**Kick-off memo: driverless three-wheeled sweeper**

Contractors who clean plazas, parks and car parks can't find enough drivers for evening and early shifts. They want a sweeper that works alone among pedestrians, returns to its dock and needs a person only for emptying and service. We plan 300 machines a year at a middle price. Processes and suppliers are open.

**Work**
- Sweep a path at least 1 m wide, and 3,500 m² an hour.
- Run six hours on a charge. The system is 48 V and draws 2,000 W at most.
- Travel between areas at 7 km/h.
- Hold at least 90 L of litter, up to 50 kg. One person empties it without lifting the load.
- Keep dust down near people.

**Site**
- Fully laden, climb 15° ramps up to 10 m long.
- Turn round on a path 2.7 m wide without reversing.
- Stay within 1.85 m long, 1.35 m wide and 1.35 m high, and within 375 kg empty, for the service van's tail lift.
- Work outdoors in rain, grit and summer heat, and survive winter storage in frost.

**People**
- It must notice people and low obstacles all round.
- One push by hand stops every drive, and the laden machine then stays put on the ramp.
- People will lean on it: 150 N anywhere on the outside must do no damage.
- Brushes wear fast. Site staff change them with hand tools.

**Dock**
The docks are already installed. Each has two sprung contacts for 48 V and 40 A on the centreline, 525 mm above the ground, standing 150 mm out from the dock's face.

---

**What the ramp and the shift ask**

I plan for 320 kg empty. With 50 kg of litter and 25 kg of spray water that makes 395 kg, or 3,875 N. A 15° ramp pulls back with 1,003 N, and rolling at 2% adds 75 N. On wheels of 115 mm radius that is 124 N m at the axle. Ten metres at 0.5 m/s takes 20 s, so this is a short peak. A long 5° slope asks 48 N m.

Six hours from a 48 V, 100 Ah battery leaves 4,800 / 6 = 800 W on average.

**Driving the rear axle, steering the front wheel**

A driven front wheel would be compact. But if it carried 40% of the weight, it would need a friction of 1,078 / 1,500 = 0.7 on the ramp, and the climb takes more load off it. Wet paving won't give that. So the rear pair drives and the front wheel only steers.

An 800 W motor gives 2.55 N m, and 7.7 at peak. Through a 7:1 planetary reducer and a 13 to 38 tooth chain, at 92%, the axle gets 48 and 145 N m. A differential lets the machine turn tightly.

The half shafts are C45, 25 mm thick. If the two rear wheels carried everything, each would put 1,940 N at 74 mm from its bearing. That gives at most 107 MPa of bending at the circlip groove. It reverses with every turn of the wheel, so fatigue at this notch has to be worked out before release.

The wheelbase is 925 mm. Steered to 70°, the machine turns about a point 337 mm beside the axle's centre and needs 2.36 m of path. With 45° of steering it would need 3.37 m. The fork therefore turns 90° each way, and the controller stays within 70° under drive. A 200 W servo, 30:1 reducer and 3:1 toothed belt give about 50 N m. Twisting the loaded tyre on the spot should take about 1,550 N × 0.7 × 25 mm = 27 N m. Two taper roller bearings carry the kingpin, because it sees weight and side push together.

**Getting litter over the axle**

Two side brushes of 518 mm feed a 580 mm wide roller. Each brush tilts forward, so only its leading arc touches: about 50° to each side. The swept path is 2 × (350 + 259 sin 50°) = 1.10 m.

Throwing litter straight back needs a low bin ahead of the axle. Between the bin's front and the chain wheel there are only 139 mm. At 0.6 m wide, 90 L would stand over a metre high. Instead the roller's bristles run forward on the floor and throw the litter over the roller, up a 45° chute and into a bin above the axle.

The head swings on two pivots. A self-locking push rod lifts it 16.6° from a new roller's setting, and lowers it further as the bristles lose up to 25 mm. A hinged visor lies on the chute's end and keeps the throat shut through that whole movement.

**A bin that rolls away**

A powered tipping bin needs a lifting frame and another drive. Here the bin slides 440 mm down 8° rails and sinks 61 mm, until its own wheels reach the floor. Its side view of 0.154 m² by 616 mm gives 95 L, the well behind the axle adds 13 L, and the 4 mm wall takes about 6 L off. Pushing a full bin back up takes about 190 N at a friction of 0.2; an empty one is easy. The bin and the water tank are rotomoulded HDPE, which suits large hollow shapes at 300 a year.

**Dust and water**

A fan draws 0.1 m³/s through 2.2 m² of pleated filter, so air passes the cloth at 0.045 m/s. A vibration motor shakes it clean. A folded aluminium duct takes the damp air to the rear vents, away from the electrics. Two nozzles wet the side brushes. At 0.4 L/min together they would empty 25 L in an hour, so the pump runs in pulses. Before frost the tank is pumped down to its outlet, which leaves about 3 L with room to freeze. How the pump, hoses and nozzles are emptied has still to be worked out.

**Steel skeleton, formed skin**

Laser-cut and folded S235 with sawn tube needs fixtures but no press tools. The two side rails are 60 × 30 × 3 mm. Even with all 3,875 N midway between the axles they see 896 N m, about 66 MPa.

Injection moulds for panels up to 1.1 m long can't be repaid at 300 sets a year. Apart from the flat aluminium rear panel, the large covers are 3 mm ABS, vacuum-formed and routed, which asks for draft, rounded creases and an even wall. The small lidar fairing is moulded. Lenses are formed polycarbonate.

**Seeing, stopping and wiring**

A lidar stands above the roof, with a dome sensor in the nose, fourteen ultrasonic sensors low down and four cameras. A stop button at the tail alone would be out of reach from the front, so two more stand on the nose, 0.8 m up and 137 mm to each side of the middle. The three are in series, and any of them opens the contactor of the drives and lets the traction brake fall. Its 8 N m become 164 N m at the axle, where the ramp asks 115.

The electrics stand on one shelf over the tank and filter. Cables pass the deck through grommets and hang in loops at the moving arms and head. The lidar's cable runs down inside its post. Hoses join filler, tank, pump and nozzles.

**Building and servicing it**

The welded chassis takes the bin switch and the rear axle first, then steering, visor, sweeping head, battery and brush arms. Filter, fan and tank follow, then the lower nose and tail, the upper frame with its electrics, the hood, the sides, the rear panel, and last the bin and side brushes.

The battery comes down on a jack with the machine on 200 mm stands. The filter drops out once the bin is off. A side brush hangs on four screws. The main roller slides out to the left, but the left skirt must come off first. I accept that delay to keep hands away from the chain, which has no guard of its own. Every roller change still bares it from the left, and every emptying of the bin from above. So the chain needs a screwed guard that stays on and closes both sides; its room under the bin has to be worked out.

**Check against the brief**

- **Path and area:** 1.10 m, met with new side brushes. 1 m needs them to touch over 36° to each side; how long worn bristles do so is to be tested, and the arms may have to sink further. 3,500 m²/h needs 0.89 m/s, before overlap and turns; cleaning quality at that speed is to be tested.
- **Six hours:** to be tested. Side brushes (180 W), fan (120), driving on the level (about 90) and electronics with lamps (about 115) take some 505 W, which leaves the roller 295 W of its rated 800. If it takes more, the battery must grow.
- **48 V, 2,000 W:** the voltage is met. All drives at full rating would exceed the power, so the controller must share it and lift the roller on steep ramps. To be tested.
- **Travel:** 8 km/h at 3,775 motor rpm, met.
- **Litter:** about 100 L of room, but 90 L of litter isn't shown. The mouth's sill lies 185 mm under the bin's top, and the heap slopes up from there. How full it gets before litter reaches the mouth or the filter is to be tested; if that is too little, the sill must rise or the bin get longer. Rolling the bin away needs no lifting. Tipped over its front wheels, it meets the ground at about 32°, where its floor slopes only 24° and the step of its well holds back about 5 L. Emptying it fully without lifting is therefore missed. The bin needs a sealed, latched door across its rear, down to the well's floor, so that the rest can be raked out. Its strength at 50 kg is to be tested.
- **15° ramp:** the torque is enough, but this target is missed at a sharp foot. The tail rollers touch at 11° and can unload the driven wheels, so a steeper ramp needs a rounded foot. To meet the brief, tail rollers, bin wheels, well, hangers and tail covers must rise clear of 15°; the cost in litter room and bin travel has to be worked out. Wet grip and motor heat are to be tested.
- **Turning:** 2.36 m, met.
- **Size:** 1.67 × 1.22 × 1.19 m, met.
- **Mass:** 320 kg planned, to be weighed.
- **Dust, weather and detection:** to be tested.
- **Stop and hold:** met by torque; tyre grip is to be tested, above all nose down, where the braked rear wheels carry least. If they slip, the front wheel needs a brake too. One button at the tail and two on the nose put a stop within reach from both ends.
- **Leaning:** 150 N at 135 mm on a 50 × 5 mm section stresses the lower front stays to about 97 MPa, well under yield. The other supports, the skins and the lidar are to be tested.
- **Brush changes:** met with hand tools, slowly for the roller.
- **Dock:** the contacts sit 524 mm up and 123 mm inside the tail, so the dock reaches them. Met in height and reach; the spacing of the dock's two contacts must be asked of the buyer.
- **Price:** not costed.

**A bare chain, and a tail too low**

The chain guard, the higher tail and the bin's door are not in the model below. The guard holds up its release, because people could be hurt. So do the other two, which alter the bin's mould.

design.py (build123d, millimetres) builds the pieces and their assembly, and ends with product, the parts list, where each made piece names the folder of its shop programs. Part 1 of 5:

FILE: design.py
"""Driverless three-wheeled sweeper. x runs from nose to tail, the robot's left is -y."""
import math
from contextlib import contextmanager
from functools import cache

from build123d import *


UP, DOWN, AFT, FORE, RIGHT, LEFT = (0, 0, 1), (0, 0, -1), (1, 0, 0), (-1, 0, 0), (0, 1, 0), (0, -1, 0)
SIDES = (-1, 1)  # left, right
BASE = (Align.CENTER, Align.CENTER, Align.MIN)
TOP = (Align.CENTER, Align.CENTER, Align.MAX)

# ---------------------------------------------------------------- sizes of the skin
WALL = 3  # vacuum-formed ABS
SEAM = 1.5  # gap between two covers
HALF_WIDTH, TUMBLE = 440, 9000  # at the waist; the sides lean in and would meet this far above it
WAIST_Z, GROOVE_Z, GROOVE_DEPTH = 494, 461, 40
HUB_Z = 400
# The hood is a fan of sections that turn about hubs on this level. A row gives the hub's x, the crest's x and z, how full the
# section is upward and across, and the angles from the crest at which the dark panel ends and the shoulder band starts and ends.
HOOD = [
    (340, -241, 400, 4.1, 2.9, 45.5, 48.7, 51.4),
    (344, -222, 531, 4.5, 2.9, 45.0, 48.2, 51.2),
    (352, -187, 663, 4.9, 2.9, 43.7, 47.4, 50.9),
    (366, -136, 807, 5.3, 2.9, 42.5, 45.7, 50.4),
    (390, -49, 962, 5.7, 3.0, 40.4, 43.9, 49.3),
    (430, 127, 1080, 6.1, 3.2, 37.4, 43.1, 47.2),
    (520, 391, 1065, 6.5, 3.6, 38.9, 43.2, 47.8),
    (680, 648, 1011, 6.8, 4.1, 42.1, 45.3, 49.3),
    (900, 900, 964, 7.3, 4.8, 44.3, 47.5, 51.8),
    (1130, 1130, 933, 7.7, 5.6, 45.8, 49.7, 54.9),
    (1360, 1360, 941, 8.2, 6.5, 46.4, 52.0, 58.9),
]
BAND_RISE, BAND_RAMP = 2.4, 0.9  # the shoulder band stands this proud, with flanks this many degrees wide
BLEND = 3.5  # a crease is rounded over this length to each side
LIP_FROM, LIP_PEAK, LIP_END, LIP_RISE = 1110, 1185, 1199, 10  # the roof's corners kick up into a lip at the tail
DOOR_SEAM = [(752, 452), (765, 494), (803, 639), (825, 772), (839, 921), (842, 975)]  # x, z of the upright seam
ROOF_SEAM_X = 839
TAIL_EDGE = [(1306, 494), (1253, 625), (1204, 757), (1188, 830), (1196, 900)]
TAIL_ROOT_X = 1300
FLAP_Z, FLAP_LENGTH, FLAP_WIDTH, FLAP_LEAN = 645, 124, 26, 12.5  # finger flap behind the upright seam
NOSE_SEAM_X, TAIL_SEAM_X, SKIRT_Z = 347, 1218, 77
DRAFT, TAIL_DRAFT, TOOL_Z = 0.021, 0.033, (40, 490)  # of the lower nose's and the tail's sides; the levels that their forming tools reach
ARCH = [(-190, 239), (-71, 234), (4, 226), (92, 208), (190, 172), (292, 112), (NOSE_SEAM_X + 4, 76)]  # lower edge over the brushes
CREASE_Z = 285  # under it the nose steps back
BULGE_R, BULGE_FLANK, BULGE_RISE, BULGE_X, BULGE_Z = 176, 30, 13, 955, 118
TAIL_PROFILE = [(1257, TOOL_Z[1]), (1330, 436), (1341, 422), (1398, 180), (1398, 150), (1246, TOOL_Z[0])]
TAIL_CORNER = 20
BIN_DOOR_HALF = 314  # between the corners of the tail
LAMP_Z, LAMP_HEIGHT, LENS, LENS_GAP = 396, 26, 2, 1
STRIP_HALF, WHITE_END_X, RED_FROM_X, RED_TO_Y = 310, 15, 1260, 372
SONAR_D, SONAR_HOLE, SONAR_Z, LOW_SONAR_Z = 24, 20, 394, 256
SIDE_SONAR_X, NOSE_SONAR_Y = (110, 470, 818, 1166), (134, 328)
CAMERA_HOLE, CAMERA_WINDOW, CORNER_CAMERA_Y = 18, 16, 240  # they look through holes in the dark strip
LIDAR_X, PEDESTAL_HOLE = 242, 84
ANTENNA_X, ANTENNA_D, ANTENNA_H = 494, 160, 66
DOME_Z, DOME_D = 470, 84
LOCK_Y, LOCK_Z, LOCK_HOLE = -334, 300, 28
NOSE_STOP = (3, 18)  # the hood's row on which the front stop buttons stand, and their angle to each side of the crest


def solve(f, low, high):
    """Where f changes its sign between low and high."""
    rising = f(high) > f(low)
    for _ in range(32):
        middle = (low + high) / 2
        low, high = (low, middle) if (f(middle) > 0) == rising else (middle, high)
    return (low + high) / 2


def steps(first, last, count):
    return [first + (last - first) * k / (count - 1) for k in range(count)]


def ease(t):
    return math.sin(math.pi / 2 * min(max(t, 0), 1)) ** 2


@cache
def hood_row(s):
    """The row at s, from 0 at the nose to 10 at the tail, on a cubic B-spline of the rows."""
    rows = [[2 * a - b for a, b in zip(HOOD[0], HOOD[1])], *HOOD, [2 * a - b for a, b in zip(HOOD[-1], HOOD[-2])]]
    k = min(max(int(s), 0), len(HOOD) - 2)
    t = s - k
    weights = ((1 - t) ** 3, 3 * t ** 3 - 6 * t * t + 4, -3 * t ** 3 + 3 * t * t + 3 * t + 1, t ** 3)
    return [sum(w * v for w, v in zip(weights, column)) / 6 for column in zip(*rows[k:k + 4])]


def hood_surface(s, angle, lip):
    hub, crest_x, crest_z, full_up, full_across, edge = hood_row(s)[:6]
    up, across, r = math.cos(math.radians(angle)), math.sin(math.radians(angle)), 1
    for _ in range(8):
        a, b = (r * up) ** full_up, abs(r * across) ** full_across
        r -= r * (a + b - 1) / (full_up * a + full_across * b)
    x, z = hub + (crest_x - hub) * r * up, HUB_Z + (crest_z - HUB_Z) * r * up
    rise = LIP_RISE * ease((x - LIP_FROM) / (LIP_PEAK - LIP_FROM)) * (1 - 0.15 * (max(x - LIP_PEAK, 0) / (LIP_END - LIP_PEAK)) ** 2) if lip else 0
    return Vector(x, -HALF_WIDTH * r * across * (1 - (z - WAIST_Z) / TUMBLE), z + rise * ease((edge + 1.5 - abs(angle)) / 6) * ease((abs(angle) - 31) / 11))


def hood_normal(s, angle, lip=False):
    along = hood_surface(s + 0.001, angle, lip) - hood_surface(s - 0.001, angle, lip)
    return along.cross(hood_surface(s, angle - 0.01, lip) - hood_surface(s, angle + 0.01, lip)).normalized()


def hood_point(s, angle, depth=0, lip=False):
    """The point of the section at s that lies depth under the skin; positive angles are on the left."""
    point = hood_surface(s, angle, lip)
    if not depth:
        return point
    hub, crest_x, crest_z = hood_row(s)[:3]
    square = Vector(crest_z - HUB_Z, 0, hub - crest_x).normalized()
    normal = hood_normal(s, angle, lip)
    normal -= square * normal.dot(square)
    return point - normal * (depth / normal.dot(normal))


def hood_at(x, angle):
    return solve(lambda s: hood_surface(s, angle, False).X - x, 0, 10)


def curve(points):
    return Edge.make_spline(points, parameters=list(range(len(points))))


def chain(*runs):
    """A closed wire through runs of points: two give a line, more a spline; lines join the runs."""
    edges = []
    for run, following in zip(runs, runs[1:] + runs[:1]):
        if len(run) > 1:
            edges.append(curve(run) if len(run) > 2 else Edge.make_line(*run))
        if (Vector(run[-1]) - Vector(following[0])).length > 1e-6:
            edges.append(Edge.make_line(run[-1], following[0]))
    return Wire(edges)


@cache
def waist():
    """The left half of the waist in plan, from the nose back: each point with its outward normal."""
    half = []
    for angle in range(0, 77, 4):
        s = solve(lambda s: hood_surface(s, angle, False).Z - WAIST_Z, 0, 6)
        point, normal = hood_surface(s, angle, False), hood_normal(s, angle)
        half.append((Vector(point.X, point.Y), Vector(normal.X, normal.Y).normalized()))
    return half + [(Vector(x, -HALF_WIDTH), Vector(LEFT)) for x in (half[-1][0].X + 70, half[-1][0].X + 150)]


@cache
def bumper_plan():
    """The waist, drawn in ahead of the seam so that the lower nose comes off its tool"""
    return [(p + Vector(0, DRAFT * min(NOSE_SEAM_X - p.X, 280) * ease((p.X + 160) / 220)), n) for p, n in waist()]


def waist_station(x=None, y=None, side=-1, line=bumper_plan):
    """The waist's point and normal at x along a side, or at y across the nose."""
    if x is not None and x > NOSE_SEAM_X:
        return Vector(x, side * (HALF_WIDTH - TAIL_DRAFT * max(x - TAIL_SEAM_X, 0))), Vector(0, side)
    plan = curve([p for p, _ in line()])
    t = solve(lambda t: (plan @ t).X - x if y is None else (plan @ t).Y + abs(y), 0, 1)
    point, tangent = plan @ t, plan % t
    return Vector(point.X, -side * point.Y), Vector(tangent.Y, side * tangent.X)


def inset(profile, depth):
    """A profile of (out, z), from the top down, moved in by depth with mitred corners; its ends keep their levels."""
    normals = [Vector(a[1] - b[1], b[0] - a[0]).normalized() for a, b in zip(profile, profile[1:])]
    shifts = [Vector(1 / normals[0].X, 0), *((a + b) / (1 + a.dot(b)) for a, b in zip(normals, normals[1:])), Vector(1 / normals[-1].X, 0)]
    return [(out - depth * shift.X, z - depth * shift.Y) for (out, z), shift in zip(profile, shifts)]


def blended(profile, depth):
    """The same with its creases rounded: each becomes the start, the middle and the end of its blend."""
    outer, inner = ([Vector(*p) for p in points] for points in (profile, inset(profile, depth)))
    points = [inner[0]]
    for k in range(1, len(outer) - 1):
        ways = [(outer[k + step] - outer[k]).normalized() for step in (-1, 1)]
        start, end = (inner[k] + way * (BLEND + way.dot(outer[k] - inner[k])) for way in ways)
        points += [start, (start + inner[k] * 2 + end) / 4, end]
    return [(p.X, p.Y) for p in (*points, inner[-1])]


def banded(rings):
    """The solid through the rings of a blended profile: straight bands, with a round one between each two."""
    bands = [rings[k:k + 2] for k in range(0, len(rings), 3)] + [rings[k:k + 3] for k in range(1, len(rings) - 1, 3)]
    return Solid(Shell([Face(rings[0]), Face(rings[-1]), *(face for band in bands for face in Shell.make_loft(band).faces())]))


def flare(z):
    """How far the lower sides stand outside the waist at height z."""
    return 3 + (422 - z) / 60


def bumper_profile(point, normal):
    """Shoulder, wall, crease and set-back band of the lower body; the nose stands further out than the sides."""
    nose = ease(-normal.X / 0.85)
    crease = CREASE_Z - 45 * (min(max(point.X + 160, 0), 420) / 255) ** 2
    return [(-7 - 39 * (TOOL_Z[1] - 436) / 28, TOOL_Z[1]), (-7, 436), (flare(422) + 12 * nose, 422), (flare(crease) + 34 * nose, crease), (flare(crease - 18) + 25 * nose, crease - 18), (flare(TOOL_Z[0]) + 25 * nose, TOOL_Z[0])]


def bumper_point(point, normal, z, depth=0):
    profile = inset(bumper_profile(point, normal), depth)
    (a, high), (b, low) = next(pair for pair in zip(profile, profile[1:]) if pair[1][1] <= z)
    return point + normal * (a + (b - a) * (high - z) / (high - low)) + Vector(0, 0, z)


def flipped(points):
    return [Vector(p.X, -p.Y, p.Z) for p in points]


def across(half):
    """A left half that starts on the centre line, completed by its mirror image."""
    return flipped(half[:0:-1]) + half


# ---------------------------------------------------------------- the solids inside the skin, at a depth under it
@cache
def groove_body(depth):
    """What lies inside the chamfer under the hood, for the left side."""
    slope = GROOVE_DEPTH / (WAIST_Z - GROOVE_Z - 1)
    rings = []
    for out, z in blended([(90, WAIST_Z + 650), (-0.8 * slope, WAIST_Z - 0.8), (-80 * slope, WAIST_Z - 80)], depth):
        plan = [p + n * out + Vector(0, 0, z) for p, n in waist()]
        rings.append(chain(plan, [plan[-1], Vector(1500, plan[-1].Y, z)], [Vector(1500, 0, z)]))
    return banded(rings)


def ramp(before, after, shift):
    """An S from the end of one edge to the start of the next, with its turning point shifted along."""
    reach = (after @ 0 - before @ 1).length / 3
    return Edge.make_bezier(before @ 1, before @ 1 + (before % 1) * (reach + shift), after @ 0 - (after % 0) * (reach - shift), after @ 0)


@cache
def side_body(depth):
    """The left flank of the hood with its raised band and the chamfer under it."""
    sections = []
    for s in steps(0.15, 10, 40):
        top, low = (a + BAND_RAMP / 4 for a in hood_row(s)[6:])
        shoulder = curve([hood_point(s, a, depth) for a in steps(24, top - BAND_RAMP, 8)])
        band = curve([hood_point(s, a, depth - BAND_RISE) for a in steps(top, low - BAND_RAMP, 4)])
        flank = curve([hood_point(s, low + (89 - low) * t ** 1.3, depth) for t in steps(0, 1, 12)])
        ramps = [ramp(shoulder, band, depth / 4), ramp(band, flank, -depth / 4)]  # the band narrows inward
        back = Wire.make_polygon([flank @ 1, *(Vector(p.X, -100, p.Z) for p in (flank @ 1, shoulder @ 0)), shoulder @ 0], close=False)
        sections.append(Wire([shoulder, ramps[0], band, ramps[1], flank, *back.edges()]))
    with BuildPart() as body:
        add(Solid.make_loft(sections))
        add(groove_body(depth), mode=Mode.INTERSECT)
    return body.part


def roof_arc(s, depth, lip):
    edge = hood_row(s)[5] + 9
    return across([hood_point(s, edge * (1 - (1 - t) ** 1.25), depth, lip) for t in steps(0, 1, 25 if lip else 15)])


def roof_stations(lip):
    return [hood_at(x, 0) for x in (*range(790, 1111, 32), 1130, 1146, 1159, 1170, 1180, 1189, 1197, 1205, 1213, 1222, 1232, 1244)] if lip else steps(0.2, 8.3, 34)


def roof_shell(lip):
    """The dark roof, wider than it is trimmed: the front part, or the rear part with its lip."""
    return Solid.make_loft([chain(roof_arc(s, 0, lip), roof_arc(s, WALL, lip)[::-1]) for s in roof_stations(lip)])


def roof_body(depth, lip):
    """What lies under the dark roof, down to the hubs."""
    sections = []
    for s in roof_stations(lip):
        arc, hub = roof_arc(s, depth, lip), hood_row(s)[0]
        sections.append(chain(arc, [Vector(hub, y, HUB_Z) for y in (-HALF_WIDTH, HALF_WIDTH)]))
    return Solid.make_loft(sections)


def roof_edge(s, lip=False, gap=-0.08):
    return hood_point(s, hood_row(s)[5] + gap, WALL, lip)


@cache
def nose_body(depth):
    profiles = [blended(bumper_profile(p, n), depth) for p, n in bumper_plan()]
    rings = [across([p + n * out + Vector(0, 0, z) for (p, n), (out, z) in zip(bumper_plan(), level)]) for level in zip(*profiles)]
    return banded([chain(ring) for ring in rings])


def side_profile(*levels):
    """The shoulder of the lower sides, and their wall at these levels."""
    return [(HALF_WIDTH + out, z) for out, z in bumper_profile(Vector(NOSE_SEAM_X, 0), Vector(LEFT))[:3] + [(flare(z), z) for z in levels]]


def skirt_body(depth):
    """The left skirt with its wheel bulge."""
    root = HALF_WIDTH + flare(BULGE_Z) - depth
    rake = math.atan(BULGE_RISE / BULGE_FLANK)
    radius = BULGE_R - depth * math.tan(rake / 2)
    with BuildPart() as body:
        with BuildSketch(Plane.YZ.offset(NOSE_SEAM_X - 40)):
            points = [(-y, z) for y, z in blended(side_profile(60), depth)]
            with BuildLine():
                ThreePointArc(points[1:4])
                Line(points[3:5])
                ThreePointArc(points[4:7])
                Polyline(*points[6:], (-340, 60), (-340, TOOL_Z[1]), *points[:2])
            make_face()
        extrude(amount=TAIL_SEAM_X - NOSE_SEAM_X + 80, dir=AFT)
        face = Plane((BULGE_X, -root, BULGE_Z), x_dir=AFT, z_dir=(0, -60, 1))
        for rise, r in ((-BULGE_RISE, radius + 2 * BULGE_FLANK), (BULGE_RISE, radius)):
            with BuildSketch(face.offset(rise)):
                with BuildLine():
                    Polyline((-r, 0), (-r, 66 - BULGE_Z), (r, 66 - BULGE_Z), (r, 0))
                    ThreePointArc((r, 0), (0, r), (-r, 0))
                make_face()
        loft(ruled=True)
    return body.part


@cache
def tail_body(depth):
    side, rear = blended(side_profile(*(z for _, z in TAIL_PROFILE[3:])), depth), blended(TAIL_PROFILE, depth)
    rings, r = [], TAIL_CORNER - depth
    for (y, side_z), (x, rear_z) in zip(side, rear):
        if rear_z < LAMP_Z:
            y, side_z = y + flare(rear_z) - flare(side_z), rear_z
        on_side = lambda x, z=side_z: Vector(x, TAIL_DRAFT * (x - TAIL_SEAM_X) - y, z)
        start, turn, corner = on_side(TAIL_SEAM_X - 30), on_side(x - r), on_side(x, (side_z + rear_z) / 2)
        end = Vector(x, corner.Y + r, rear_z)
        right = flipped([end, corner, turn, start])
        bends = [Edge.make_bezier(*points, weights=[1, math.sqrt(0.5), 1]) for points in ([turn, corner, end], right[:3])]
        rings.append(Wire([Edge.make_line(start, turn), bends[0], Edge.make_line(end, right[0]), bends[1], Edge.make_line(*right[2:]), Edge.make_line(right[3], start)]))
    return banded(rings)


# ---------------------------------------------------------------- places on the skin, z pointing out of it
def bumper_place(z, x=None, y=None, side=-1):
    """A place on the lower body, at x along a side or at y across the nose."""
    point, normal = waist_station(x, y, side)
    for _ in range(3 * (x is None or x < NOSE_SEAM_X)):
        miss = bumper_point(point, normal, z)
        point, normal = waist_station(x=point.X + x - miss.X, side=side) if y is None else waist_station(y=abs(point.Y) + y - abs(miss.Y), side=side)
    along = normal.cross(Vector(UP))
    return Plane(bumper_point(point, normal, z), x_dir=along, z_dir=(bumper_point(point, normal, z + 1) - bumper_point(point, normal, z - 1)).cross(along))


def tail_place(y, z):
    (x0, z0), (x1, z1) = TAIL_PROFILE[2:4]
    return Plane((x0 + (x1 - x0) * (z0 - z) / (z0 - z1), y, z), x_dir=RIGHT, z_dir=(z0 - z1, 0, x1 - x0))


def flank_place(x, z, side=-1):
    angle = solve(lambda a: hood_surface(hood_at(x, a), a, False).Z - z, 50, 80)
    point, normal = (Vector(v.X, -side * v.Y, v.Z) for v in (hood_surface(hood_at(x, angle), angle, False), hood_normal(hood_at(x, angle), angle)))
    return Plane(point, x_dir=Vector(AFT) - normal * normal.X, z_dir=normal)


def crest_place(s, lip=False):
    return Plane(hood_surface(s, 0, lip), x_dir=RIGHT, z_dir=hood_normal(s, 0, lip))


@cache
def nose_stops():
    """The left and the right stop button on the nose panel."""
    row, angle = NOSE_STOP
    spots = [(hood_surface(row, -s * angle, False), hood_normal(row, -s * angle)) for s in SIDES]
    return [Plane(point, x_dir=Vector(RIGHT) - normal * normal.Y, z_dir=normal) for point, normal in spots]


@cache
def nose_sonars():
    return [bumper_place(LOW_SONAR_Z, y=y, side=s) for s in SIDES for y in NOSE_SONAR_Y] + [bumper_place(SONAR_Z, x=SIDE_SONAR_X[0], side=s) for s in SIDES]


def skirt_sonars(side):
    return [bumper_place(SONAR_Z, x=x, side=side) for x in SIDE_SONAR_X[1:]]


def tail_sonars():
    return [tail_place(s * 372, 240) for s in SIDES]


@cache
def front_cameras():
    return [bumper_place(LAMP_Z, y=y, side=s) for y, s in ((CORNER_CAMERA_Y, -1), (0, -1), (CORNER_CAMERA_Y, 1))]


def lamp_leads():
    """Where the lamps' leads pass the nose, and the tail."""
    return [bumper_place(LAMP_Z, x=-90, side=s) for s in SIDES], [bumper_place(LAMP_Z, x=1290, side=s) for s in SIDES]


def pierce(places, d):
    """Holes square through a cover's wall, inside the BuildPart that is open."""
    with Locations(*places):
        Cylinder(d / 2, 5 * WALL, mode=Mode.SUBTRACT)


# ---------------------------------------------------------------- covers
def door_x(z):
    seam = Edge.make_spline([Vector(*p) for p in DOOR_SEAM])
    return (seam @ solve(lambda t: (seam @ t).Y - z, 0, 1)).X


def upper_side(rear):
    """The left side panel ahead of the upright seam, or behind it."""
    edge = [roof_edge(s, gap=0.08) for s in steps(0.95, 9.9, 40)]
    with BuildPart() as panel:
        add(side_body(0))
        add(side_body(WALL), mode=Mode.SUBTRACT)
        with BuildSketch(Plane.XZ):
            with BuildLine():
                Spline([(p.X, p.Z) for p in edge])
                Polyline((edge[0].X, edge[0].Z), (edge[0].X, WAIST_Z + 2), (edge[0].X + 22, GROOVE_Z + 1), (edge[-1].X, GROOVE_Z + 1), (edge[-1].X, edge[-1].Z))
            make_face()
            seam = [(x + (SEAM if rear else -SEAM) / 2, z) for x, z in DOOR_SEAM]
            with BuildLine():
                Spline(seam)
                if rear:
                    Polyline(seam[0], (TAIL_ROOT_X - 2, seam[0][1]), TAIL_EDGE[0])
                    Spline(TAIL_EDGE)
                    Polyline(TAIL_EDGE[-1], (TAIL_EDGE[-1][0], seam[-1][1]), seam[-1])
                else:
                    Polyline(seam[0], (-300, seam[0][1]), (-300, 1200), (seam[-1][0], 1200), seam[-1])
            make_face(mode=Mode.INTERSECT)
            if rear:
                with Locations(Pos(door_x(FLAP_Z), FLAP_Z) * Rot(0, 0, -FLAP_LEAN)):
                    RectangleRounded(2 * (FLAP_WIDTH + SEAM), FLAP_LENGTH + 2 * SEAM, 20, mode=Mode.SUBTRACT)
        extrude(amount=600, dir=LEFT, mode=Mode.INTERSECT)
    return panel.part


def other_side(piece):
    with BuildPart() as right:
        add(piece)
        mirror(about=Plane.XZ, mode=Mode.REPLACE)
    return right.part


@cache
def make_front_side_left():
    return upper_side(False)


@cache
def make_rear_side_left():
    return upper_side(True)


def make_front_side_right():
    return other_side(make_front_side_left())


def make_rear_side_right():
    return other_side(make_rear_side_left())


def nose_panel_edge():
    return [(p.X, p.Z) for p in (roof_edge(s, gap=-0.14) for s in steps(0.6, 7.9, 34))]


def make_nose_panel():
    """The dark nose and front roof."""
    edge = nose_panel_edge()
    with BuildPart() as panel:
        add(roof_shell(False))
        with BuildSketch(Plane.XZ):
            with BuildLine():
                Spline(edge)
                Polyline(edge[0], (-300, edge[0][1]), (-300, 1200), (edge[-1][0], 1200), edge[-1])
            make_face()
            with Locations((ROOF_SEAM_X - SEAM / 2, WAIST_Z + 0.3)):
                Rectangle(1500, 1000, align=(Align.MAX, Align.MIN), mode=Mode.INTERSECT)
        extrude(amount=HALF_WIDTH, both=True, mode=Mode.INTERSECT)
        with Locations((LIDAR_X, 0, 1060)):
            Cylinder(PEDESTAL_HOLE / 2, 60, mode=Mode.SUBTRACT)
        pierce([crest_place(hood_at(ANTENNA_X, 0))], 16)
        pierce(nose_stops(), 22.3)
    return panel.part


def make_rear_roof():
    edge = [Vector(p.X, p.Y) for p in (roof_edge(s, True) for s in steps(hood_at(800, 0), hood_at(LIP_END + 4, 0), 14))]
    with BuildPart() as roof:
        add(roof_shell(True))
        with BuildSketch():
            add(Face(chain(edge, flipped(edge[::-1]))))
            with Locations((ROOF_SEAM_X + SEAM, 0)):
                Rectangle(LIP_END - ROOF_SEAM_X - SEAM, 1000, align=(Align.MIN, Align.CENTER), mode=Mode.INTERSECT)
        extrude(amount=1100, dir=UP, mode=Mode.INTERSECT)
    return roof.part


def make_seam_strip():
    """Sticks under the roof's cross seam, and keeps the rain off the shelf"""
    arc = lambda s, depth: across([hood_point(s, angle, depth) for angle in steps(0, hood_row(s)[5] - 1, 12)])
    return Solid.make_loft([chain(arc(s, WALL - 0.2), arc(s, WALL + 2)[::-1]) for s in (hood_at(ROOF_SEAM_X + dx, 0) for dx in (-12, 12))])


@cache
def make_sill_left():
    """The dark chamfer under the nose panel; a piece of its own"""
    corner = roof_edge(0.95, gap=0.08)
    with BuildPart() as sill:
        add(groove_body(0))
        add(groove_body(WALL), mode=Mode.SUBTRACT)
        with BuildSketch(Plane.XY.offset(GROOVE_Z + 1)):
            Polygon((-300, -DOME_D / 2 - 1), (-300, -460), (corner.X - 86, -460), (corner.X + 14, -335), (corner.X + 14, -DOME_D / 2 - 1), align=None)
        extrude(amount=WAIST_Z - GROOVE_Z - 1, dir=UP, mode=Mode.INTERSECT)
    return sill.part


def make_sill_right():
    return other_side(make_sill_left())


def make_lower_nose():
    with BuildPart() as nose:
        add(nose_body(0))
        add(nose_body(WALL), mode=Mode.SUBTRACT)
        with BuildSketch(Plane.XZ):
            with BuildLine():
                Spline(ARCH, tangents=[(1, 0), (1, -0.55)])
                Polyline(ARCH[-1], (ARCH[-1][0], GROOVE_Z - 1), (-300, GROOVE_Z - 1), (-300, ARCH[0][1]), ARCH[0])
            make_face()
            split(bisect_by=Plane.YZ.offset(NOSE_SEAM_X - SEAM / 2), keep=Keep.BOTTOM)
        extrude(amount=500, both=True, mode=Mode.INTERSECT)
        pierce(nose_sonars(), SONAR_HOLE)
        pierce(front_cameras(), CAMERA_HOLE)
        pierce(lamp_leads()[0], 8)
    return nose.part


@cache
def make_skirt_left():
    with BuildPart() as skirt:
        add(skirt_body(0))
        add(skirt_body(WALL), mode=Mode.SUBTRACT)
        with Locations((NOSE_SEAM_X + SEAM / 2, -500, SKIRT_Z)):
            Box(TAIL_SEAM_X - NOSE_SEAM_X - SEAM, 200, GROOVE_Z - 1 - SKIRT_Z, align=(Align.MIN,) * 3, mode=Mode.INTERSECT)
        pierce(skirt_sonars(-1), SONAR_HOLE)
    return skirt.part


def make_skirt_right():
    return other_side(make_skirt_left())


def tail_holes(side):
    k = SIDES.index(side)
    return [([tail_sonars()[k]], SONAR_HOLE), ([lamp_leads()[1][k]], 8)] + [([tail_place(LOCK_Y, LOCK_Z)], LOCK_HOLE)] * (side < 0)


def tail_corner(side):
    """Stands beside the bin; the latch post passes the left one."""
    with BuildPart() as tail:
        add(tail_body(0))
        add(tail_body(WALL), mode=Mode.SUBTRACT)
        with Locations((TAIL_SEAM_X + SEAM / 2, side * (BIN_DOOR_HALF + 100), SKIRT_Z)):
            Box(300, 200, GROOVE_Z - 1 - SKIRT_Z, align=(Align.MIN, Align.CENTER, Align.MIN), mode=Mode.INTERSECT)
        for places, d in tail_holes(side):
            pierce(places, d)
    return tail.part


def make_lower_tail_left():
    return tail_corner(-1)


def make_lower_tail_right():
    return tail_corner(1)


# ---------------------------------------------------------------- strip and lenses, which lie on the skin
def lamp_layer(body, outer, inner, view, length, round_ends, height=LAMP_HEIGHT):
    """A layer between two heights over the skin, inside a bar of that length as seen against the plane view."""
    with BuildPart() as layer:
        with BuildSketch(view):
            SlotOverall(length, height) if round_ends else Rectangle(length, height)
        extrude(amount=110, both=True)
        add(body(-outer), mode=Mode.INTERSECT)
        add(body(-inner), mode=Mode.SUBTRACT)
    return layer.part


def lamp_view(first, last):
    """The upright plane through a lamp's two ends, and the lamp's length on it."""
    first, last = (Vector(p.X, p.Y, LAMP_Z) for p in (first, last))
    return Plane((first + last) / 2, x_dir=last - first, z_dir=(last - first).cross(Vector(UP))), (last - first).length


def strip_view():
    return Plane((-210, 0, LAMP_Z), x_dir=LEFT, z_dir=FORE), 2 * STRIP_HALF


def white_view():
    return lamp_view(bumper_place(LAMP_Z, y=STRIP_HALF + 5).origin, bumper_place(LAMP_Z, x=WHITE_END_X).origin)


def red_view():
    return lamp_view(bumper_place(LAMP_Z, x=RED_FROM_X).origin, tail_place(-RED_TO_Y, LAMP_Z).origin)


def make_front_strip():
    with BuildPart() as strip:
        add(lamp_layer(nose_body, LENS_GAP + LENS, LENS_GAP, *strip_view(), False))
        pierce(front_cameras(), CAMERA_WINDOW)
    return strip.part


@cache
def make_white_lens_left():
    return lamp_layer(nose_body, LENS_GAP + LENS, LENS_GAP, *white_view(), True)


@cache
def make_red_lens_left():
    return lamp_layer(tail_body, LENS_GAP + LENS, LENS_GAP, *red_view(), True)


def make_white_lens_right():
    return other_side(make_white_lens_left())


def make_red_lens_right():
    return other_side(make_red_lens_left())


# ---------------------------------------------------------------- sizes of the inside
BEND = 1.25  # inside radius of a fold, in thicknesses
PITCH = {3: 0.5, 4: 0.7, 5: 0.8, 6: 1, 8: 1.25, 10: 1.5, 12: 1.75}  # a hole of one of these sizes is tapped
CLEAR = {3: 3.4, 4: 4.5, 5: 5.5, 6: 6.6, 8: 9, 10: 11, 12: 13.5, 14: 15.5}
CLINCH = {4: (5.4, 7.9, 2), 5: (6.4, 8.7, 2), 6: (8.7, 11, 4)}  # self-clinching nuts: the sheet's hole, the body's diameter and height
WASHERS = {5: (5.3, 10, 1), 6: (6.4, 12, 1.6), 8: (8.4, 16, 1.6)}  # ISO 7089
PRESS = 0.04  # interference of taper cups, bushes and pins
KEYS = {14: (5, 5, 3), 16: (5, 5, 3), 20: (6, 6, 3.5), 22: (6, 6, 3.5), 30: (8, 7, 4)}  # DIN 6885, by shaft: width, height, depth of the seat


def at(x=0, y=0, z=0, way=UP, x_dir=None):
    """A place whose z points along way."""
    return Plane((x, y, z), x_dir=x_dir or (RIGHT if abs(Vector(way).X) > 0.5 else AFT), z_dir=way).location


def polar(length, angle, start=(0, 0)):
    return start[0] + length * math.cos(math.radians(angle)), start[1] + length * math.sin(math.radians(angle))


def corners(x, y, centre=(0, 0)):
    return [(centre[0] + a * x, centre[1] + b * y) for a in SIDES for b in SIDES]


def side_view(frame, point):
    """x and z, in the robot, of a point given by x and z in a frame."""
    spot = (frame * Pos(point[0], 0, point[1])).position
    return spot.X, spot.Z


class Loop:
    """A chain or toothed belt of count pitches round two wheels, the first at the origin and the second on the x axis."""

    def __init__(self, teeth, pitch, count, chain=False):
        self.teeth, self.pitch, self.count = teeth, pitch, count
        self.radii = r1, r2 = [pitch / 2 / (math.sin(math.pi / n) if chain else math.pi / n) for n in teeth]
        slant = lambda span: math.asin((r1 - r2) / span)
        length = lambda span: 2 * span * math.cos(slant(span)) / pitch + sum(teeth) / 2 + (teeth[0] - teeth[1]) * slant(span) / math.pi
        self.span = solve(lambda span: length(span) - count, r1 + r2, pitch * count)
        self.leave = 90 - math.degrees(slant(self.span))  # where the upper run leaves the wheels
        self.run = self.span * math.sin(math.radians(self.leave)) / pitch
        self.phases = self.leave, self.leave + self.run * 360 / teeth[1]  # where a gap of each wheel points

    def point(self, s, out=0):
        """The point s pitches along, and out from the pitch line."""
        (r1, r2), wrap = self.radii, self.teeth[1] * self.leave / 180
        if s < self.run:
            return polar(s * self.pitch, self.leave - 90, polar(r1 + out, self.leave))
        if s < self.run + wrap:
            return polar(r2 + out, self.phases[1] - s * 360 / self.teeth[1], (self.span, 0))
        if s < 2 * self.run + wrap:
            return polar((s - self.run - wrap) * self.pitch, -self.leave - 90, polar(r2 + out, -self.leave, (self.span, 0)))
        return polar(r1 + out, self.leave + (self.count - s) * 360 / self.teeth[0])


# Chassis
DECK_Z, DECK_T, DECK_INSET, DECK_END = 448, 6, 52, 1286
DECK_TOP = DECK_Z + DECK_T
RAIL = {"w": 30, "h": 60, "wall": 3, "r": 6}
RAIL_Y, RAIL_FROM, RAIL_TO, NOSE_RAIL_Y, NOSE_RAIL_FROM = 337, 160, 1270, 62, -164
RAIL_INSIDE = RAIL_Y - RAIL["w"] / 2
BAY_FROM, BAY_TO, BAY_HALF, TRAY_Z, TRAY_T, CHEEK_T = RAIL_FROM + RAIL["w"], 392, 274, 170, 4, 10  # the battery's bay
CHEEK_FACE, CHEEK_TO = BAY_HALF + CHEEK_T, 376
TRAY_TOP, TRAY_EAR, TRAY_BOLTS = 290, (205, 313, 210), [(225, 196), (295, 196)]  # an ear's ends and top
HANGER_T, HANGER_FROM, HANGER_Z = 8, 750, 76
HANGER_INSIDE = RAIL_INSIDE - HANGER_T
MEMBER_X, MEMBER_T, MEMBER_TOPS, MEMBER_H, MEMBER_NOTCH = (754, 1068), 4, (200, 182), 100, (230, 280, 48)  # the bin's front wheels pass the notches
GEAR_PLATE_Y, GEAR_PLATE_T = 173, 10
BIN_RAIL, BIN_RAIL_FROM = (586, 40, 6), 44
CABLE_HOLE, LEAD_HOLE, LEAD_AT = 28, 9, (0, -180)
CABLE_HOLES = {"nose": (-115, 0), "left shoulder": (135, -290), "right shoulder": (135, 290), "head": (430, -200), "left flank": (815, -368), "right flank": (815, 368),
               "plus": (236, -200), "minus": (236, -140), "data": (236, -80)}

# Rear axle
AXLE_X, REAR_D, REAR_W, REAR_Y, REAR_HUB, REAR_RIM = 965, 230, 70, 338, 50, 120
AXLE_Z = REAR_D / 2
AXLE_D, WHEEL_SEAT, WHEEL_KEY, WASHER_T, TRUNNION_D = 25, 22, 32, 4, 35
SPROCKET_Y, SPROCKET_HUB, DIFFERENTIAL_Y, SIDE_GEAR = -220, (60, 16), -60, (56, 8, 48)  # a side gear's diameter, and its ends from the differential's middle
SPLINE_MODULE, SPLINE_TEETH, SPLINE_ANGLE, SPLINE_LENGTH, SPLINE_FLOAT = 1, 23, 25, 40, 4  # its flanks bear 10 N/mm2 when the brake closes
SPLINE_NECK = (20, 12)  # the hob runs out in it
CIRCLIP, CIRCLIP_GROOVE = (1.2, 3, 4.4), (23.9, 1.3)  # DIN 471, 25: thickness, width and lugs
CHAIN, CHAIN_RISE = Loop((13, 38), 12.7, 50, chain=True), 8  # 08B-1
TRACTION_AT = polar(CHAIN.span, 180 - CHAIN_RISE, (AXLE_X, AXLE_Z))
BIG_MOTOR_BOLTS, BIG_PILOT = corners(42, 42), 70
TAIL_ROLLER_AT, TAIL_ROLLER_D, TAIL_ROLLER_W, BOSS_LENGTH = (1222, 87), 75, 25, 16  # they touch where a ramp starts at 11 degrees; a steeper one needs a rounded foot
# UCFL units by shaft: length, width, bolts apart, bolt hole, flange, housing's height, inner ring's ends and diameter
FLANGE_UNITS = {20: (113, 60, 90, 12, 12, 25, 2.3, 33.3, 28.2), 25: (130, 68, 99, 16, 14, 27, 1.7, 35.8, 33.7), 35: (161, 90, 130, 16, 15, 34, 1.5, 44.4, 46.1)}

# Steering
KINGPIN_X, FRONT_D, FRONT_W, FRONT_HUB, FRONT_RIM = 40, 280, 60, 64, 200
FORK_GAP, LEG_T, CROWN_Z, CROWN_T = 84, 8, 296, 12
CROWN_TOP, CROWN_BOLTS = CROWN_Z + CROWN_T, corners(23, 23)
WHEEL_BEARING, TAPER_BEARING = (20, 47, 14), (40, 68, 19)  # 6204 and 32008
LOWER_BEARING_Z, UPPER_BEARING_Z, PULLEY_SEAT_Z, KINGPIN_TOP = 338, 472, 485, 542
PAD_T, HOUSING_D, HOUSING_Z, HOUSING_FLANGE = 10, 84, 330, (116, 12)
HOUSING_TOP, HOUSING_BOLTS = DECK_TOP + PAD_T + HOUSING_FLANGE[1], [polar(50, 60 * k) for k in range(6)]
STEERING_BELT, STEERING_BELT_W, STEERING_BELT_Z, KINGPIN_KEY = Loop((66, 22), 8, 100), 30, 520, 40  # HTD 8M
BRIDGE_TOP, BRIDGE_T, BRIDGE_FEET, SERVO_BOLTS, SERVO_PILOT = 556, 4, corners(76, 25), corners(18.4, 18.4), 40
ENCODER_Z, ENCODER_BOLTS = 562.5, [(-13, 0), (13, 0)]
BELT_HOOD_T, BELT_HOOD_HALF, BELT_HOOD_Y, BELT_HOOD_FEET = 2, 102, (-95, 265), corners(119, 130, (0, 85))

# Side brushes, in the frame of an arm: the origin lies on the brush's axis, under the arm
BRUSH_Y, BRUSH_TILT = 350, 5
ARM = Pos(25, 0, 193) * Rot(0, -BRUSH_TILT, 0)
ARM_W, ARM_H, ARM_T, ARM_FROM, ARM_TO, ARM_FLOOR = 96, 81, 3, -50, 275, 4
LUG_T, LUG_GAP, LUG_HEIGHT, LUG_FLOAT = 4, 21.5, 28, 12  # a brush may ride up by the length of the slot
ARM_PIVOT, ARM_PIN, WORM_BOLTS = (245, 46), (46, ARM_H + LUG_HEIGHT), corners(20, 26, (-8, 0))
ARM_SWING = (-1.5, 12.5)  # from bristles bent by 13 at the front to lifted by 53 at the shaft
HUB_D, HUB_T, DISC_D, DISC_Z, DISC_T, TIP_R, TIP_Z = 62, 14, 296, -43, 12, 259, -169
HUB_BOLTS = corners(15, 15)
# Pivots: the pin's diameter and length; the tube's outside and bore; a bush's outside, length, and its flange's diameter and thickness
PIVOTS = {"arm": ((20, 110), (30, 22), (23, 16.5, 30, 1.5)), "head": ((16, 40), (28, 17), (18, 12, 24, 1))}
ARM_COLLAR, PIVOT_BOSS, PIVOT_PLAY, BUSH_PLAY = (32, 10), (24, 18), 0.3, 0.2
PIVOT_FLOAT = {"arm": 0, "head": 2}  # to each side; shims take it up at the head's right pivot, and the left one floats

# Push rods
ROD_SHUT, ROD_STROKE, ROD_PIN_Z, SIDE_ROD, HEAD_ROD = 205, 100, 560, (61, 328), (505, -150)  # each reports its length, and its end switches are set to the ends of its range
ROD_GEARS = {"Push rod": (750, 12), "Head push rod": (1500, 6)}  # N and mm/s; the head alone pulls with 560 N, before wet litter and friction
POST_FOOT, POST_TENON = (36, 84), 24  # a post's foot, from the pin

# Sweeping head, in its own frame about the pivot; it is drawn lifted
HEAD_PIVOT, HEAD_LIFT, HEAD_DROP = (345, 185), 16, 6.5  # at 0.6 below level a new roller sweeps a strip 50 wide; the rest follows 25 of wear
HEAD = Pos(HEAD_PIVOT[0], 0, HEAD_PIVOT[1]) * Rot(0, -HEAD_LIFT, 0)
HEAD_HALF, PLATE_T, HOOD_T, ROLLER_WALL_T = 304, 5, 2, 5
PLATE_FACE = HEAD_HALF + PLATE_T
ROLLER_AT, ROLLER_D, ROLLER_HALF, ROLLER_CORE, STUB_D, STUB_FROM, STUB_PIN = (247, -60), 250, 290, 60, 20, 240, 39
ROLLER_BELT, ROLLER_BELT_W, ROLLER_BELT_Y, ROLLER_BELT_ANGLE, STUB_KEY = Loop((80, 20), 5, 140), 25, 361, 118, 32  # HTD 5M
ROLLER_MOTOR_AT = polar(ROLLER_BELT.span, ROLLER_BELT_ANGLE, ROLLER_AT)
IDLER_BOLTS, IDLER_R = [polar(142, angle, ROLLER_AT) for angle in (35, 80, 110, 160)], 156
DRIVE_SPIGOT = (56, 15)  # holds the inner one of the drive stub's two bearings
GUARD_R, GUARD_GAP, GUARD_DRAFT, GUARD_T, GUARD_POST, GUARD_POSTS = (72, 21), 11, 3, 2, 85, (80, 135)  # inside radii at its face; its rim from the plate
CHUTE_FROM, CHUTE_SLOPE, CHUTE_LENGTH, CHUTE_LUG = (106, -4), 45, 182, 132
HOOD_LINE = [(52.8, -98), (106, -66), CHUTE_FROM, polar(CHUTE_LENGTH, CHUTE_SLOPE, CHUTE_FROM)]
HEAD_PIN = polar(HOOD_T / 2 + LUG_HEIGHT, CHUTE_SLOPE + 90, polar(CHUTE_LUG, CHUTE_SLOPE, CHUTE_FROM))
WALL_KNEE, WALL_SLOPE, WALL_TOP = (381, -92.5), 56, 124
RUBBER_T, STRIP, STRIP_BOLTS = 3, (190, 20, 2), 140
SIDE_STRIP_AT, REAR_STRIPS, FRONT_STRIPS, REAR_STRIP_DOWN = (245, -121), (-200, 0, 200), (-270, 0, 270), 32
FLAP_AT, FLAP_SLOPE, FLAP_HALF, FLAP_BAR = (44, -87), 76, 375, (32, 5)  # so that the battery drops past it
WEAR = (-3, 20)  # the ends of the slots in which the flaps are let down, or set up as the roller wears
FLAPS = {"front": ([(-13, -FLAP_HALF), (93, -FLAP_HALF), (93, FLAP_HALF), (-13, FLAP_HALF)], FRONT_STRIPS),
         "rear": ([(-13, 2 - HEAD_HALF), (72, 2 - HEAD_HALF), (72, HEAD_HALF - 2), (-13, HEAD_HALF - 2)], REAR_STRIPS),
         "side": ([(-10, -110), (20, -110), (61, -55), (61, 55), (20, 110), (-10, 110)], [0])}

# The throat from head to bin: a visor lies on the chute's end between two wings, and a lip on the bin's sill wipes the roller wall
VISOR_AT, VISOR_ROD, VISOR_T, VISOR_HALF, VISOR_RISE, VISOR_LEGS, VISOR_SWING = (736, 415), 10, 1.5, HEAD_HALF - 2, 10, (70, 150), 30
WING_T, WING_BOLTS, THROAT_SEAL = 3, [(764, 310), (764, 370)], (30, 620, 30)
WING_INSIDE = HANGER_INSIDE - WING_T
SILL_LIP, SILL_LIP_GRIP, SILL_LIP_BEND = (24, 3), 0.2, 40  # its reach and thickness; the wall stands it up by so many degrees at most

# Bin, filter and fan, battery, water
BIN_HALF, BIN_WALL, BIN_R, BIN_FROM, BIN_TOP, BIN_FLOORS = 308, 4, 12, 746, 437, (235, 79)
BIN_SLOPE, BIN_TRAVEL = 8, 440  # the bin slides down its rails, away from its seals, until its wheels stand on the floor
BIN_SLIDE = Pos(BIN_FROM, 0, BIN_FLOORS[0]) * Rot(0, BIN_SLOPE, 0)
BIN_MOUTH, BIN_CORNER, BIN_WELL_HALF, BIN_WELL_TO = (590, 170, 337), 8, 266, 1368  # the mouth's width, height and middle
BIN_SILL = BIN_MOUTH[2] - BIN_MOUTH[1] / 2
BIN_WHEEL, BIN_SLEEVE, BIN_AXLES, BIN_AXLE_Z = (63, 20), (12, 20, 23), (1030, 1275), 93  # a sleeve's diameter, flange and length
CARRIAGE_T, CARRIAGE_BOLTS, HANDLE, HANDLE_Z = 8, [(x, 110) for x in (1105, 1170, 1235)], (300, 36, 22), 395  # the handle's feet apart, height and diameter
SWITCH_AT, SWITCH_TAB_X, SWITCH_TAB_T, SWITCH_PRESS = (208, 150), 1036, 4, 10  # it feels the wall with which the bin seats
LATCH_POST, LATCH_SEAT, LATCH_BAR, LATCH_GAP, LATCH_SPRING, WAVE_WASHER = (24, 150), 16, (110, 36, 8), 4, 1.5, (16.5, 24, 0.4)
FILTER_X, FILTER, FILTER_RIM, SEAL_T, SEAL_GAP = 990, (320, 440, 100), 20, 12, 8  # soft foam with a smooth skin, squeezed by a third
SEAL_R, DUCT_R = 5, 10
DUCT = (FILTER[0] - 2 * FILTER_RIM, FILTER[1] - 2 * FILTER_RIM)
BOX_T, BOX_H, BOX_HALF = 2, FILTER[2] + 2 * SEAL_GAP - DECK_T, (FILTER[0] / 2 + 2.5, FILTER[1] / 2 + 2.5)
FRAME_T, FRAME_LAP, FRAME_BOLTS, SHAKER_Y, SHAKER_H = 3, 22, corners(80, BOX_HALF[1] + 10), -105, 40
LID_T, LID_REACH, LID_BOLTS, FAN_BOLTS, FAN_INLET = 3, 16, (150, 110), corners(78, 78), 110
FAN_OUTLET = (135, -10, 100, 70)  # its end, middle, width and top
AIR_DUCT_T, AIR_DUCT_FROM, AIR_DUCT_HALF, AIR_DUCT_H, AIR_DUCT_FOOT, AIR_DUCT_BOLTS = 2, 130, 108, 110, 26, corners(20, 124, (225, 0))
BATTERY, BATTERY_X, CUSHION, CUSHION_GAP = (192, 542, 267), (BAY_FROM + BAY_TO) / 2, (40, 100, 10), 7
TANK, TANK_AT, TANK_R, TANK_WALL, TANK_HOLE = (345, 390, 240), (528, 115), 20, 4, 20
PORT_AT, PORT_Z = 130, (35, 205)  # it holds 25 L up to the overflow
STRAP_T, STRAP_W, STRAP_REACH, TANK_STOP = 3, 40, 20, (120, 45, 4)
PUMP_AT, NOZZLES = (TANK_AT[0] + PORT_AT, -230), [(-62, -284), (-62, 284)]

# Upper frame and electrics
TUBE, POST = {"w": 25, "h": 25, "wall": 2.5, "r": 4}, {"w": 40, "h": 40, "wall": 2, "r": 4}
HOOP_X, HOOP_Y, HOOP_TOP, HOOP_R, FOOT_T, FOOT_BOLT = (LIDAR_X - (TUBE["w"] + POST["w"]) / 2, 720, 1060), 372, 870, 100, 6, 32
SHELF_Z, SHELF_T, SHELF_X, SHELF_HALF, STRINGER_X = 708, 3, (400, 1040), 358, (197, 1205)
STRINGER_Y, TUBE_BOSS_D = HOOP_Y - TUBE["w"], 12
SHELF_BOLTS = [(x, s * STRINGER_Y) for x in (450, 660, 990) for s in SIDES]
RIB_Y, RIB_T, POST_Z, POST_TOP, POST_PLATE_T = 150, 6, 850, 1034, 6
LIDAR_Z, LIDAR_D, LIDAR_H, CAP_D, CAP_H, FAIRING_D, FAIRING_WALL, PEDESTAL_D = 1088, 108, 73, 200, 24, 172, 2.5, 80
FAIRING_TOP = LIDAR_Z - 0.7  # the pedestal alone carries the lidar, and the gap takes the vestige of the fairing's gate
LIDAR_BOLTS, CAP_BOLTS, CAP_SINK = [polar(32, 90 * k) for k in range(4)], [polar(32, 120 * k) for k in range(3)], (9.5, 6)
CASES = {"large": (230, 150, 70), "medium": (150, 110, 50), "small": (110, 74, 32)}
ELECTRICS = {"Fuse box": ("medium", 500, -270), "Contactor": ("small", 480, 130), "Roller driver": ("medium", 500, -30), "Brush driver": ("small", 480, -150),
             "Steering driver": ("small", 480, 260), "Converter 24 V": ("small", 710, -290), "Converter 12 V": ("small", 710, -190), "Computer": ("large", 780, 60),
             "Traction driver": ("medium", 690, 260), "Router": ("small", 930, 200), "Navigation unit": ("small", 930, 290), "Sonar hub": ("small", 930, -290),
             "Drive fuse box": ("small", 710, -85)}
BOARD, BOARD_CORNER, BOARD_AT, STANDOFF = (190, 100, 1.6), 3, (915, -130), (4.2, 12)
BOARD_COVER, BOARD_COVER_BOLTS = (208, 118, 50), corners(85, 67, BOARD_AT)
BOARD_Z = SHELF_Z + STANDOFF[1]
BOARD_BOLTS, SOCKET = corners(BOARD[0] / 2 - 5, BOARD[1] / 2 - 5) + [(9, s * (BOARD[1] / 2 - 19)) for s in SIDES], (14, 14, 6)
PLUG_ROWS = {-1: ("24 V", "Head rod", "Left rod", "Right rod", "Shaker", "Pump", "Coil"), 1: ("CAN in", "CAN out", "White left", "White right", "Red left", "Red right", "Stop", "Bin")}
BOARD_PLUGS = {name: (108 * k / (len(row) - 1) - 54, side * (BOARD[1] / 2 - 9)) for side, row in PLUG_ROWS.items() for k, name in enumerate(row)}
BOARD_PLUGS.update({name: (12 - BOARD[0] / 2, 18 * k - 27) for k, name in enumerate(("Head length", "Left length", "Right length", "Level"))}, Charge=(BOARD[0] / 2 - 12, 27))

# What holds the covers
PAD, SMALL_PAD, SQUEEZE = (18, 50, 3), (18, 18, 1.6), 0.4  # foam tape, or a reclosable fastener that places the edge of a screwed cover
BRACKET_T, BRACKET_KNEE, BRACKET_SLOPE, BRACKET_PAD, LOW_BRACKET_IN, HIGH_BRACKET_IN, TAIL_BRACKET = 2, 18, 37, 24, 62, 78.5, (1275.5, 335)
CLEAT_T, CLEAT_BACK, CLEAT_REACH, CLEAT_Z, ROOF_CLEAT_X = 2, 15, 54, 742, (780, 880, 1108)
OUTRIGGER_AT, OUTRIGGER_T, OUTRIGGER_HOLE = [(772, 260), (1170, 260), (1252, 216)], 6, 66.7  # x and z of the pads: two for the skirt, one for the tail
STAY_T, STAY_H, STAY_HOLE, STAY_X, STAY_Z, NOSE_STAY_Z = 5, 136, 36, (319, 377), 295, 253  # at the sides, one for the nose and one for the skirt

NOSE_BRACKET_Y, NOSE_BRACKET_IN, NOSE_BRACKET_T, NOSE_PAD, NOSE_LEAN = 170, 110, 3, (97, 71), 11
DOME_FRONT, DOME_BALL, DOME_STEM, DOME_BOLTS = -238, 68, 24, [(-148, -30), (-148, 30)]
PANEL_LEAN, PANEL_T, TAB_T, TAB_Y, TAB_BOLT = 18, 2, 3, 240, 30
PANEL = at(1290, 0, GROOVE_Z + 1, (math.cos(math.radians(PANEL_LEAN)), 0, math.sin(math.radians(PANEL_LEAN))))
STOP_AT, REAR_CAMERA_AT, VENTS_AT = (230, 370), (0, 450), (0, 175)
# Units behind the rear panel: place, case, and what stands through the panel (width, height, corner radius, rise)
PANEL_UNITS = {"Screen": ((0, 360), (196, 110, 30), (156, 88, 2, 0)), "Main switch": ((-230, 370), (84, 60, 45), (44, 44, 21, 22)), "Speaker": ((-230, 180), (110, 80, 40), (70, 70, 34, 0)),
               "Filler": ((230, 260), (84, 56, 30), (44, 44, 21, 12)), "Charging contacts": ((0, 65), (200, 60, 25), (160, 40, 4, 5))}


# ---------------------------------------------------------------- features that many pieces share
def holes(d, points):
    """Round holes in the sketch that is open."""
    with Locations(*points):
        Circle(d / 2, mode=Mode.SUBTRACT)


def slots(d, play, points, angle=0):
    with Locations(*points):
        SlotCenterToCenter(play, d, rotation=angle, mode=Mode.SUBTRACT)


def window(width, height, radius, *points):
    with Locations(*points):
        RectangleRounded(width, height, radius, mode=Mode.SUBTRACT)


def bore(d, depth, places):
    """Holes in the part that is open, from places whose z points out of it."""
    with Locations(*places):
        Cylinder(d / 2, depth, align=TOP, mode=Mode.SUBTRACT)


def rod(d, first, last, mode=Mode.ADD):
    with Locations((0, 0, (first + last) / 2)):
        Cylinder(d / 2, abs(last - first), mode=mode)


def rounded(radius, *points):
    """A polygon with round corners."""
    with BuildSketch(mode=Mode.PRIVATE) as outline:
        with BuildLine():
            FilletPolyline(*points, radius=radius, close=True)
        make_face()
    return outline.sketch if outline.face().normal_at().Z > 0 else rounded(radius, *points[::-1])


def folded(thickness, *points):
    """The section of a folded sheet, from the corners of its middle line."""
    with BuildSketch(mode=Mode.PRIVATE) as section:
        with BuildLine():
            FilletPolyline(*points, radius=(BEND + 0.5) * thickness)
        trace(line_width=thickness)
    return section.sketch


def strip_of(thickness, width, *points):
    """Starts the part that is open: a sheet folded in the XZ plane, reaching equally to both sides."""
    extrude(Plane.XZ * folded(thickness, *points), amount=width / 2, both=True)


def tube_section(w, h, wall, r):
    with BuildSketch(mode=Mode.PRIVATE) as section:
        RectangleRounded(w, h, r)
        RectangleRounded(w - 2 * wall, h - 2 * wall, r - wall, mode=Mode.SUBTRACT)
    return section.sketch


def sawn(section, length):
    with BuildPart() as tube:
        extrude(Plane.YZ * tube_section(**section), amount=length)
    return tube.part


def stepped(start, *lands, inside=False, edge=0.5):
    """Radius and z along a shaft or bore, from each land's diameter and end, with the outer corners chamfered."""
    way, points = -1 if inside else 1, []
    for k, (d, end) in enumerate(lands):
        free = [not 0 <= n < len(lands) or way * (d - lands[n][0]) > 3 * edge for n in (k - 1, k + 1)]
        points += [(d / 2 - way * edge, start), (d / 2, start + edge)] if free[0] else [(d / 2, start)]
        points += [(d / 2, end - edge), (d / 2 - way * edge, end)] if free[1] else [(d / 2, end)]
        start = end
    return points


def revolved(outside, inside=None):
    """Starts the part that is open: a turned body."""
    inside = inside or [(0, outside[0][1]), (0, outside[-1][1])]
    revolve(Plane.XZ * Face(Wire.make_polygon(outside + inside[::-1])), axis=Axis.Z)


def keyseat(shaft, z, length):
    width, _, depth = KEYS[shaft]
    with Locations(at(shaft / 2 - depth, 0, z, AFT, UP)):
        add(key_blank(length, width, 2 * depth), mode=Mode.SUBTRACT)


def key_blank(length, width, height):
    with BuildPart(mode=Mode.PRIVATE) as key:
        with BuildSketch():
            SlotOverall(length, width)
        extrude(amount=height)
    return key.part


def key_place(shaft, z):
    return at(shaft / 2 - KEYS[shaft][2], 0, z, AFT, UP)


def keyed_bore(shaft):
    width, height, depth = KEYS[shaft]
    Cylinder(shaft / 2 + 0.01, 200, mode=Mode.SUBTRACT)
    Box(shaft / 2 - depth + height + 0.3, width + 0.02, 200, align=(Align.MIN, Align.CENTER, Align.CENTER), mode=Mode.SUBTRACT)


def thread(d, place, depth, male=False, pitch=None):
    """A thread that runs down from a place."""
    ends = [[round(v, 3) for v in p.position] for p in (place, place * Pos(0, 0, -depth))]
    return {"male": male, "d": d, "pitch": pitch or PITCH[d], "from": ends[0], "to": ends[1]}


def level(points, z, way=UP):
    return [at(x, y, z, way) for x, y in points]


def unit_bolts(shaft, centre):
    return [(centre[0] + s * FLANGE_UNITS[shaft][2] / 2, centre[1]) for s in SIDES]


def shifted(points, by):
    return [(x + by[0], y + by[1]) for x, y in points]


# ---------------------------------------------------------------- where brackets and cleats stand
def waist_place(inward, **station):
    """On the deck, so far inside the waist, with x pointing out."""
    point, normal = waist_station(**station)
    return at(*tuple(point - normal * inward)[:2], DECK_TOP, x_dir=normal)


@cache
def cover_brackets():
    """The brackets of each cover, by their screws' holes; those of the hood lie on their backs."""
    low = lambda side, *xs: [waist_place(LOW_BRACKET_IN, x=x, side=side) for x in xs]
    high = lambda side, axis, *values: [waist_place(HIGH_BRACKET_IN, side=side, line=waist, **{axis: v}) * Pos(0, 0, BRACKET_T) * Rot(180, 0, 0) for v in values]
    found = {"Lower nose": []}
    for s, word in zip(SIDES, ("left", "right")):
        found["Lower nose"] += [waist_place(LOW_BRACKET_IN, y=NOSE_BRACKET_Y, side=s), *low(s, 75, 310)]
        found[f"Lower tail {word}"] = [*low(s, 1250), Pos(TAIL_BRACKET[0], s * TAIL_BRACKET[1], DECK_TOP)]
        found.update({f"Skirt {word}": low(s, 400, 650, 930, 1190), f"Sill {word}": high(s, "y", 100, 240),
                      f"Front side {word}": high(s, "x", 132, 470, 590), f"Rear side {word}": high(s, "x", 870, 1135)})
    return found


def nose_brackets():
    return [waist_place(NOSE_BRACKET_IN, y=NOSE_BRACKET_Y, side=s, line=waist) for s in SIDES]
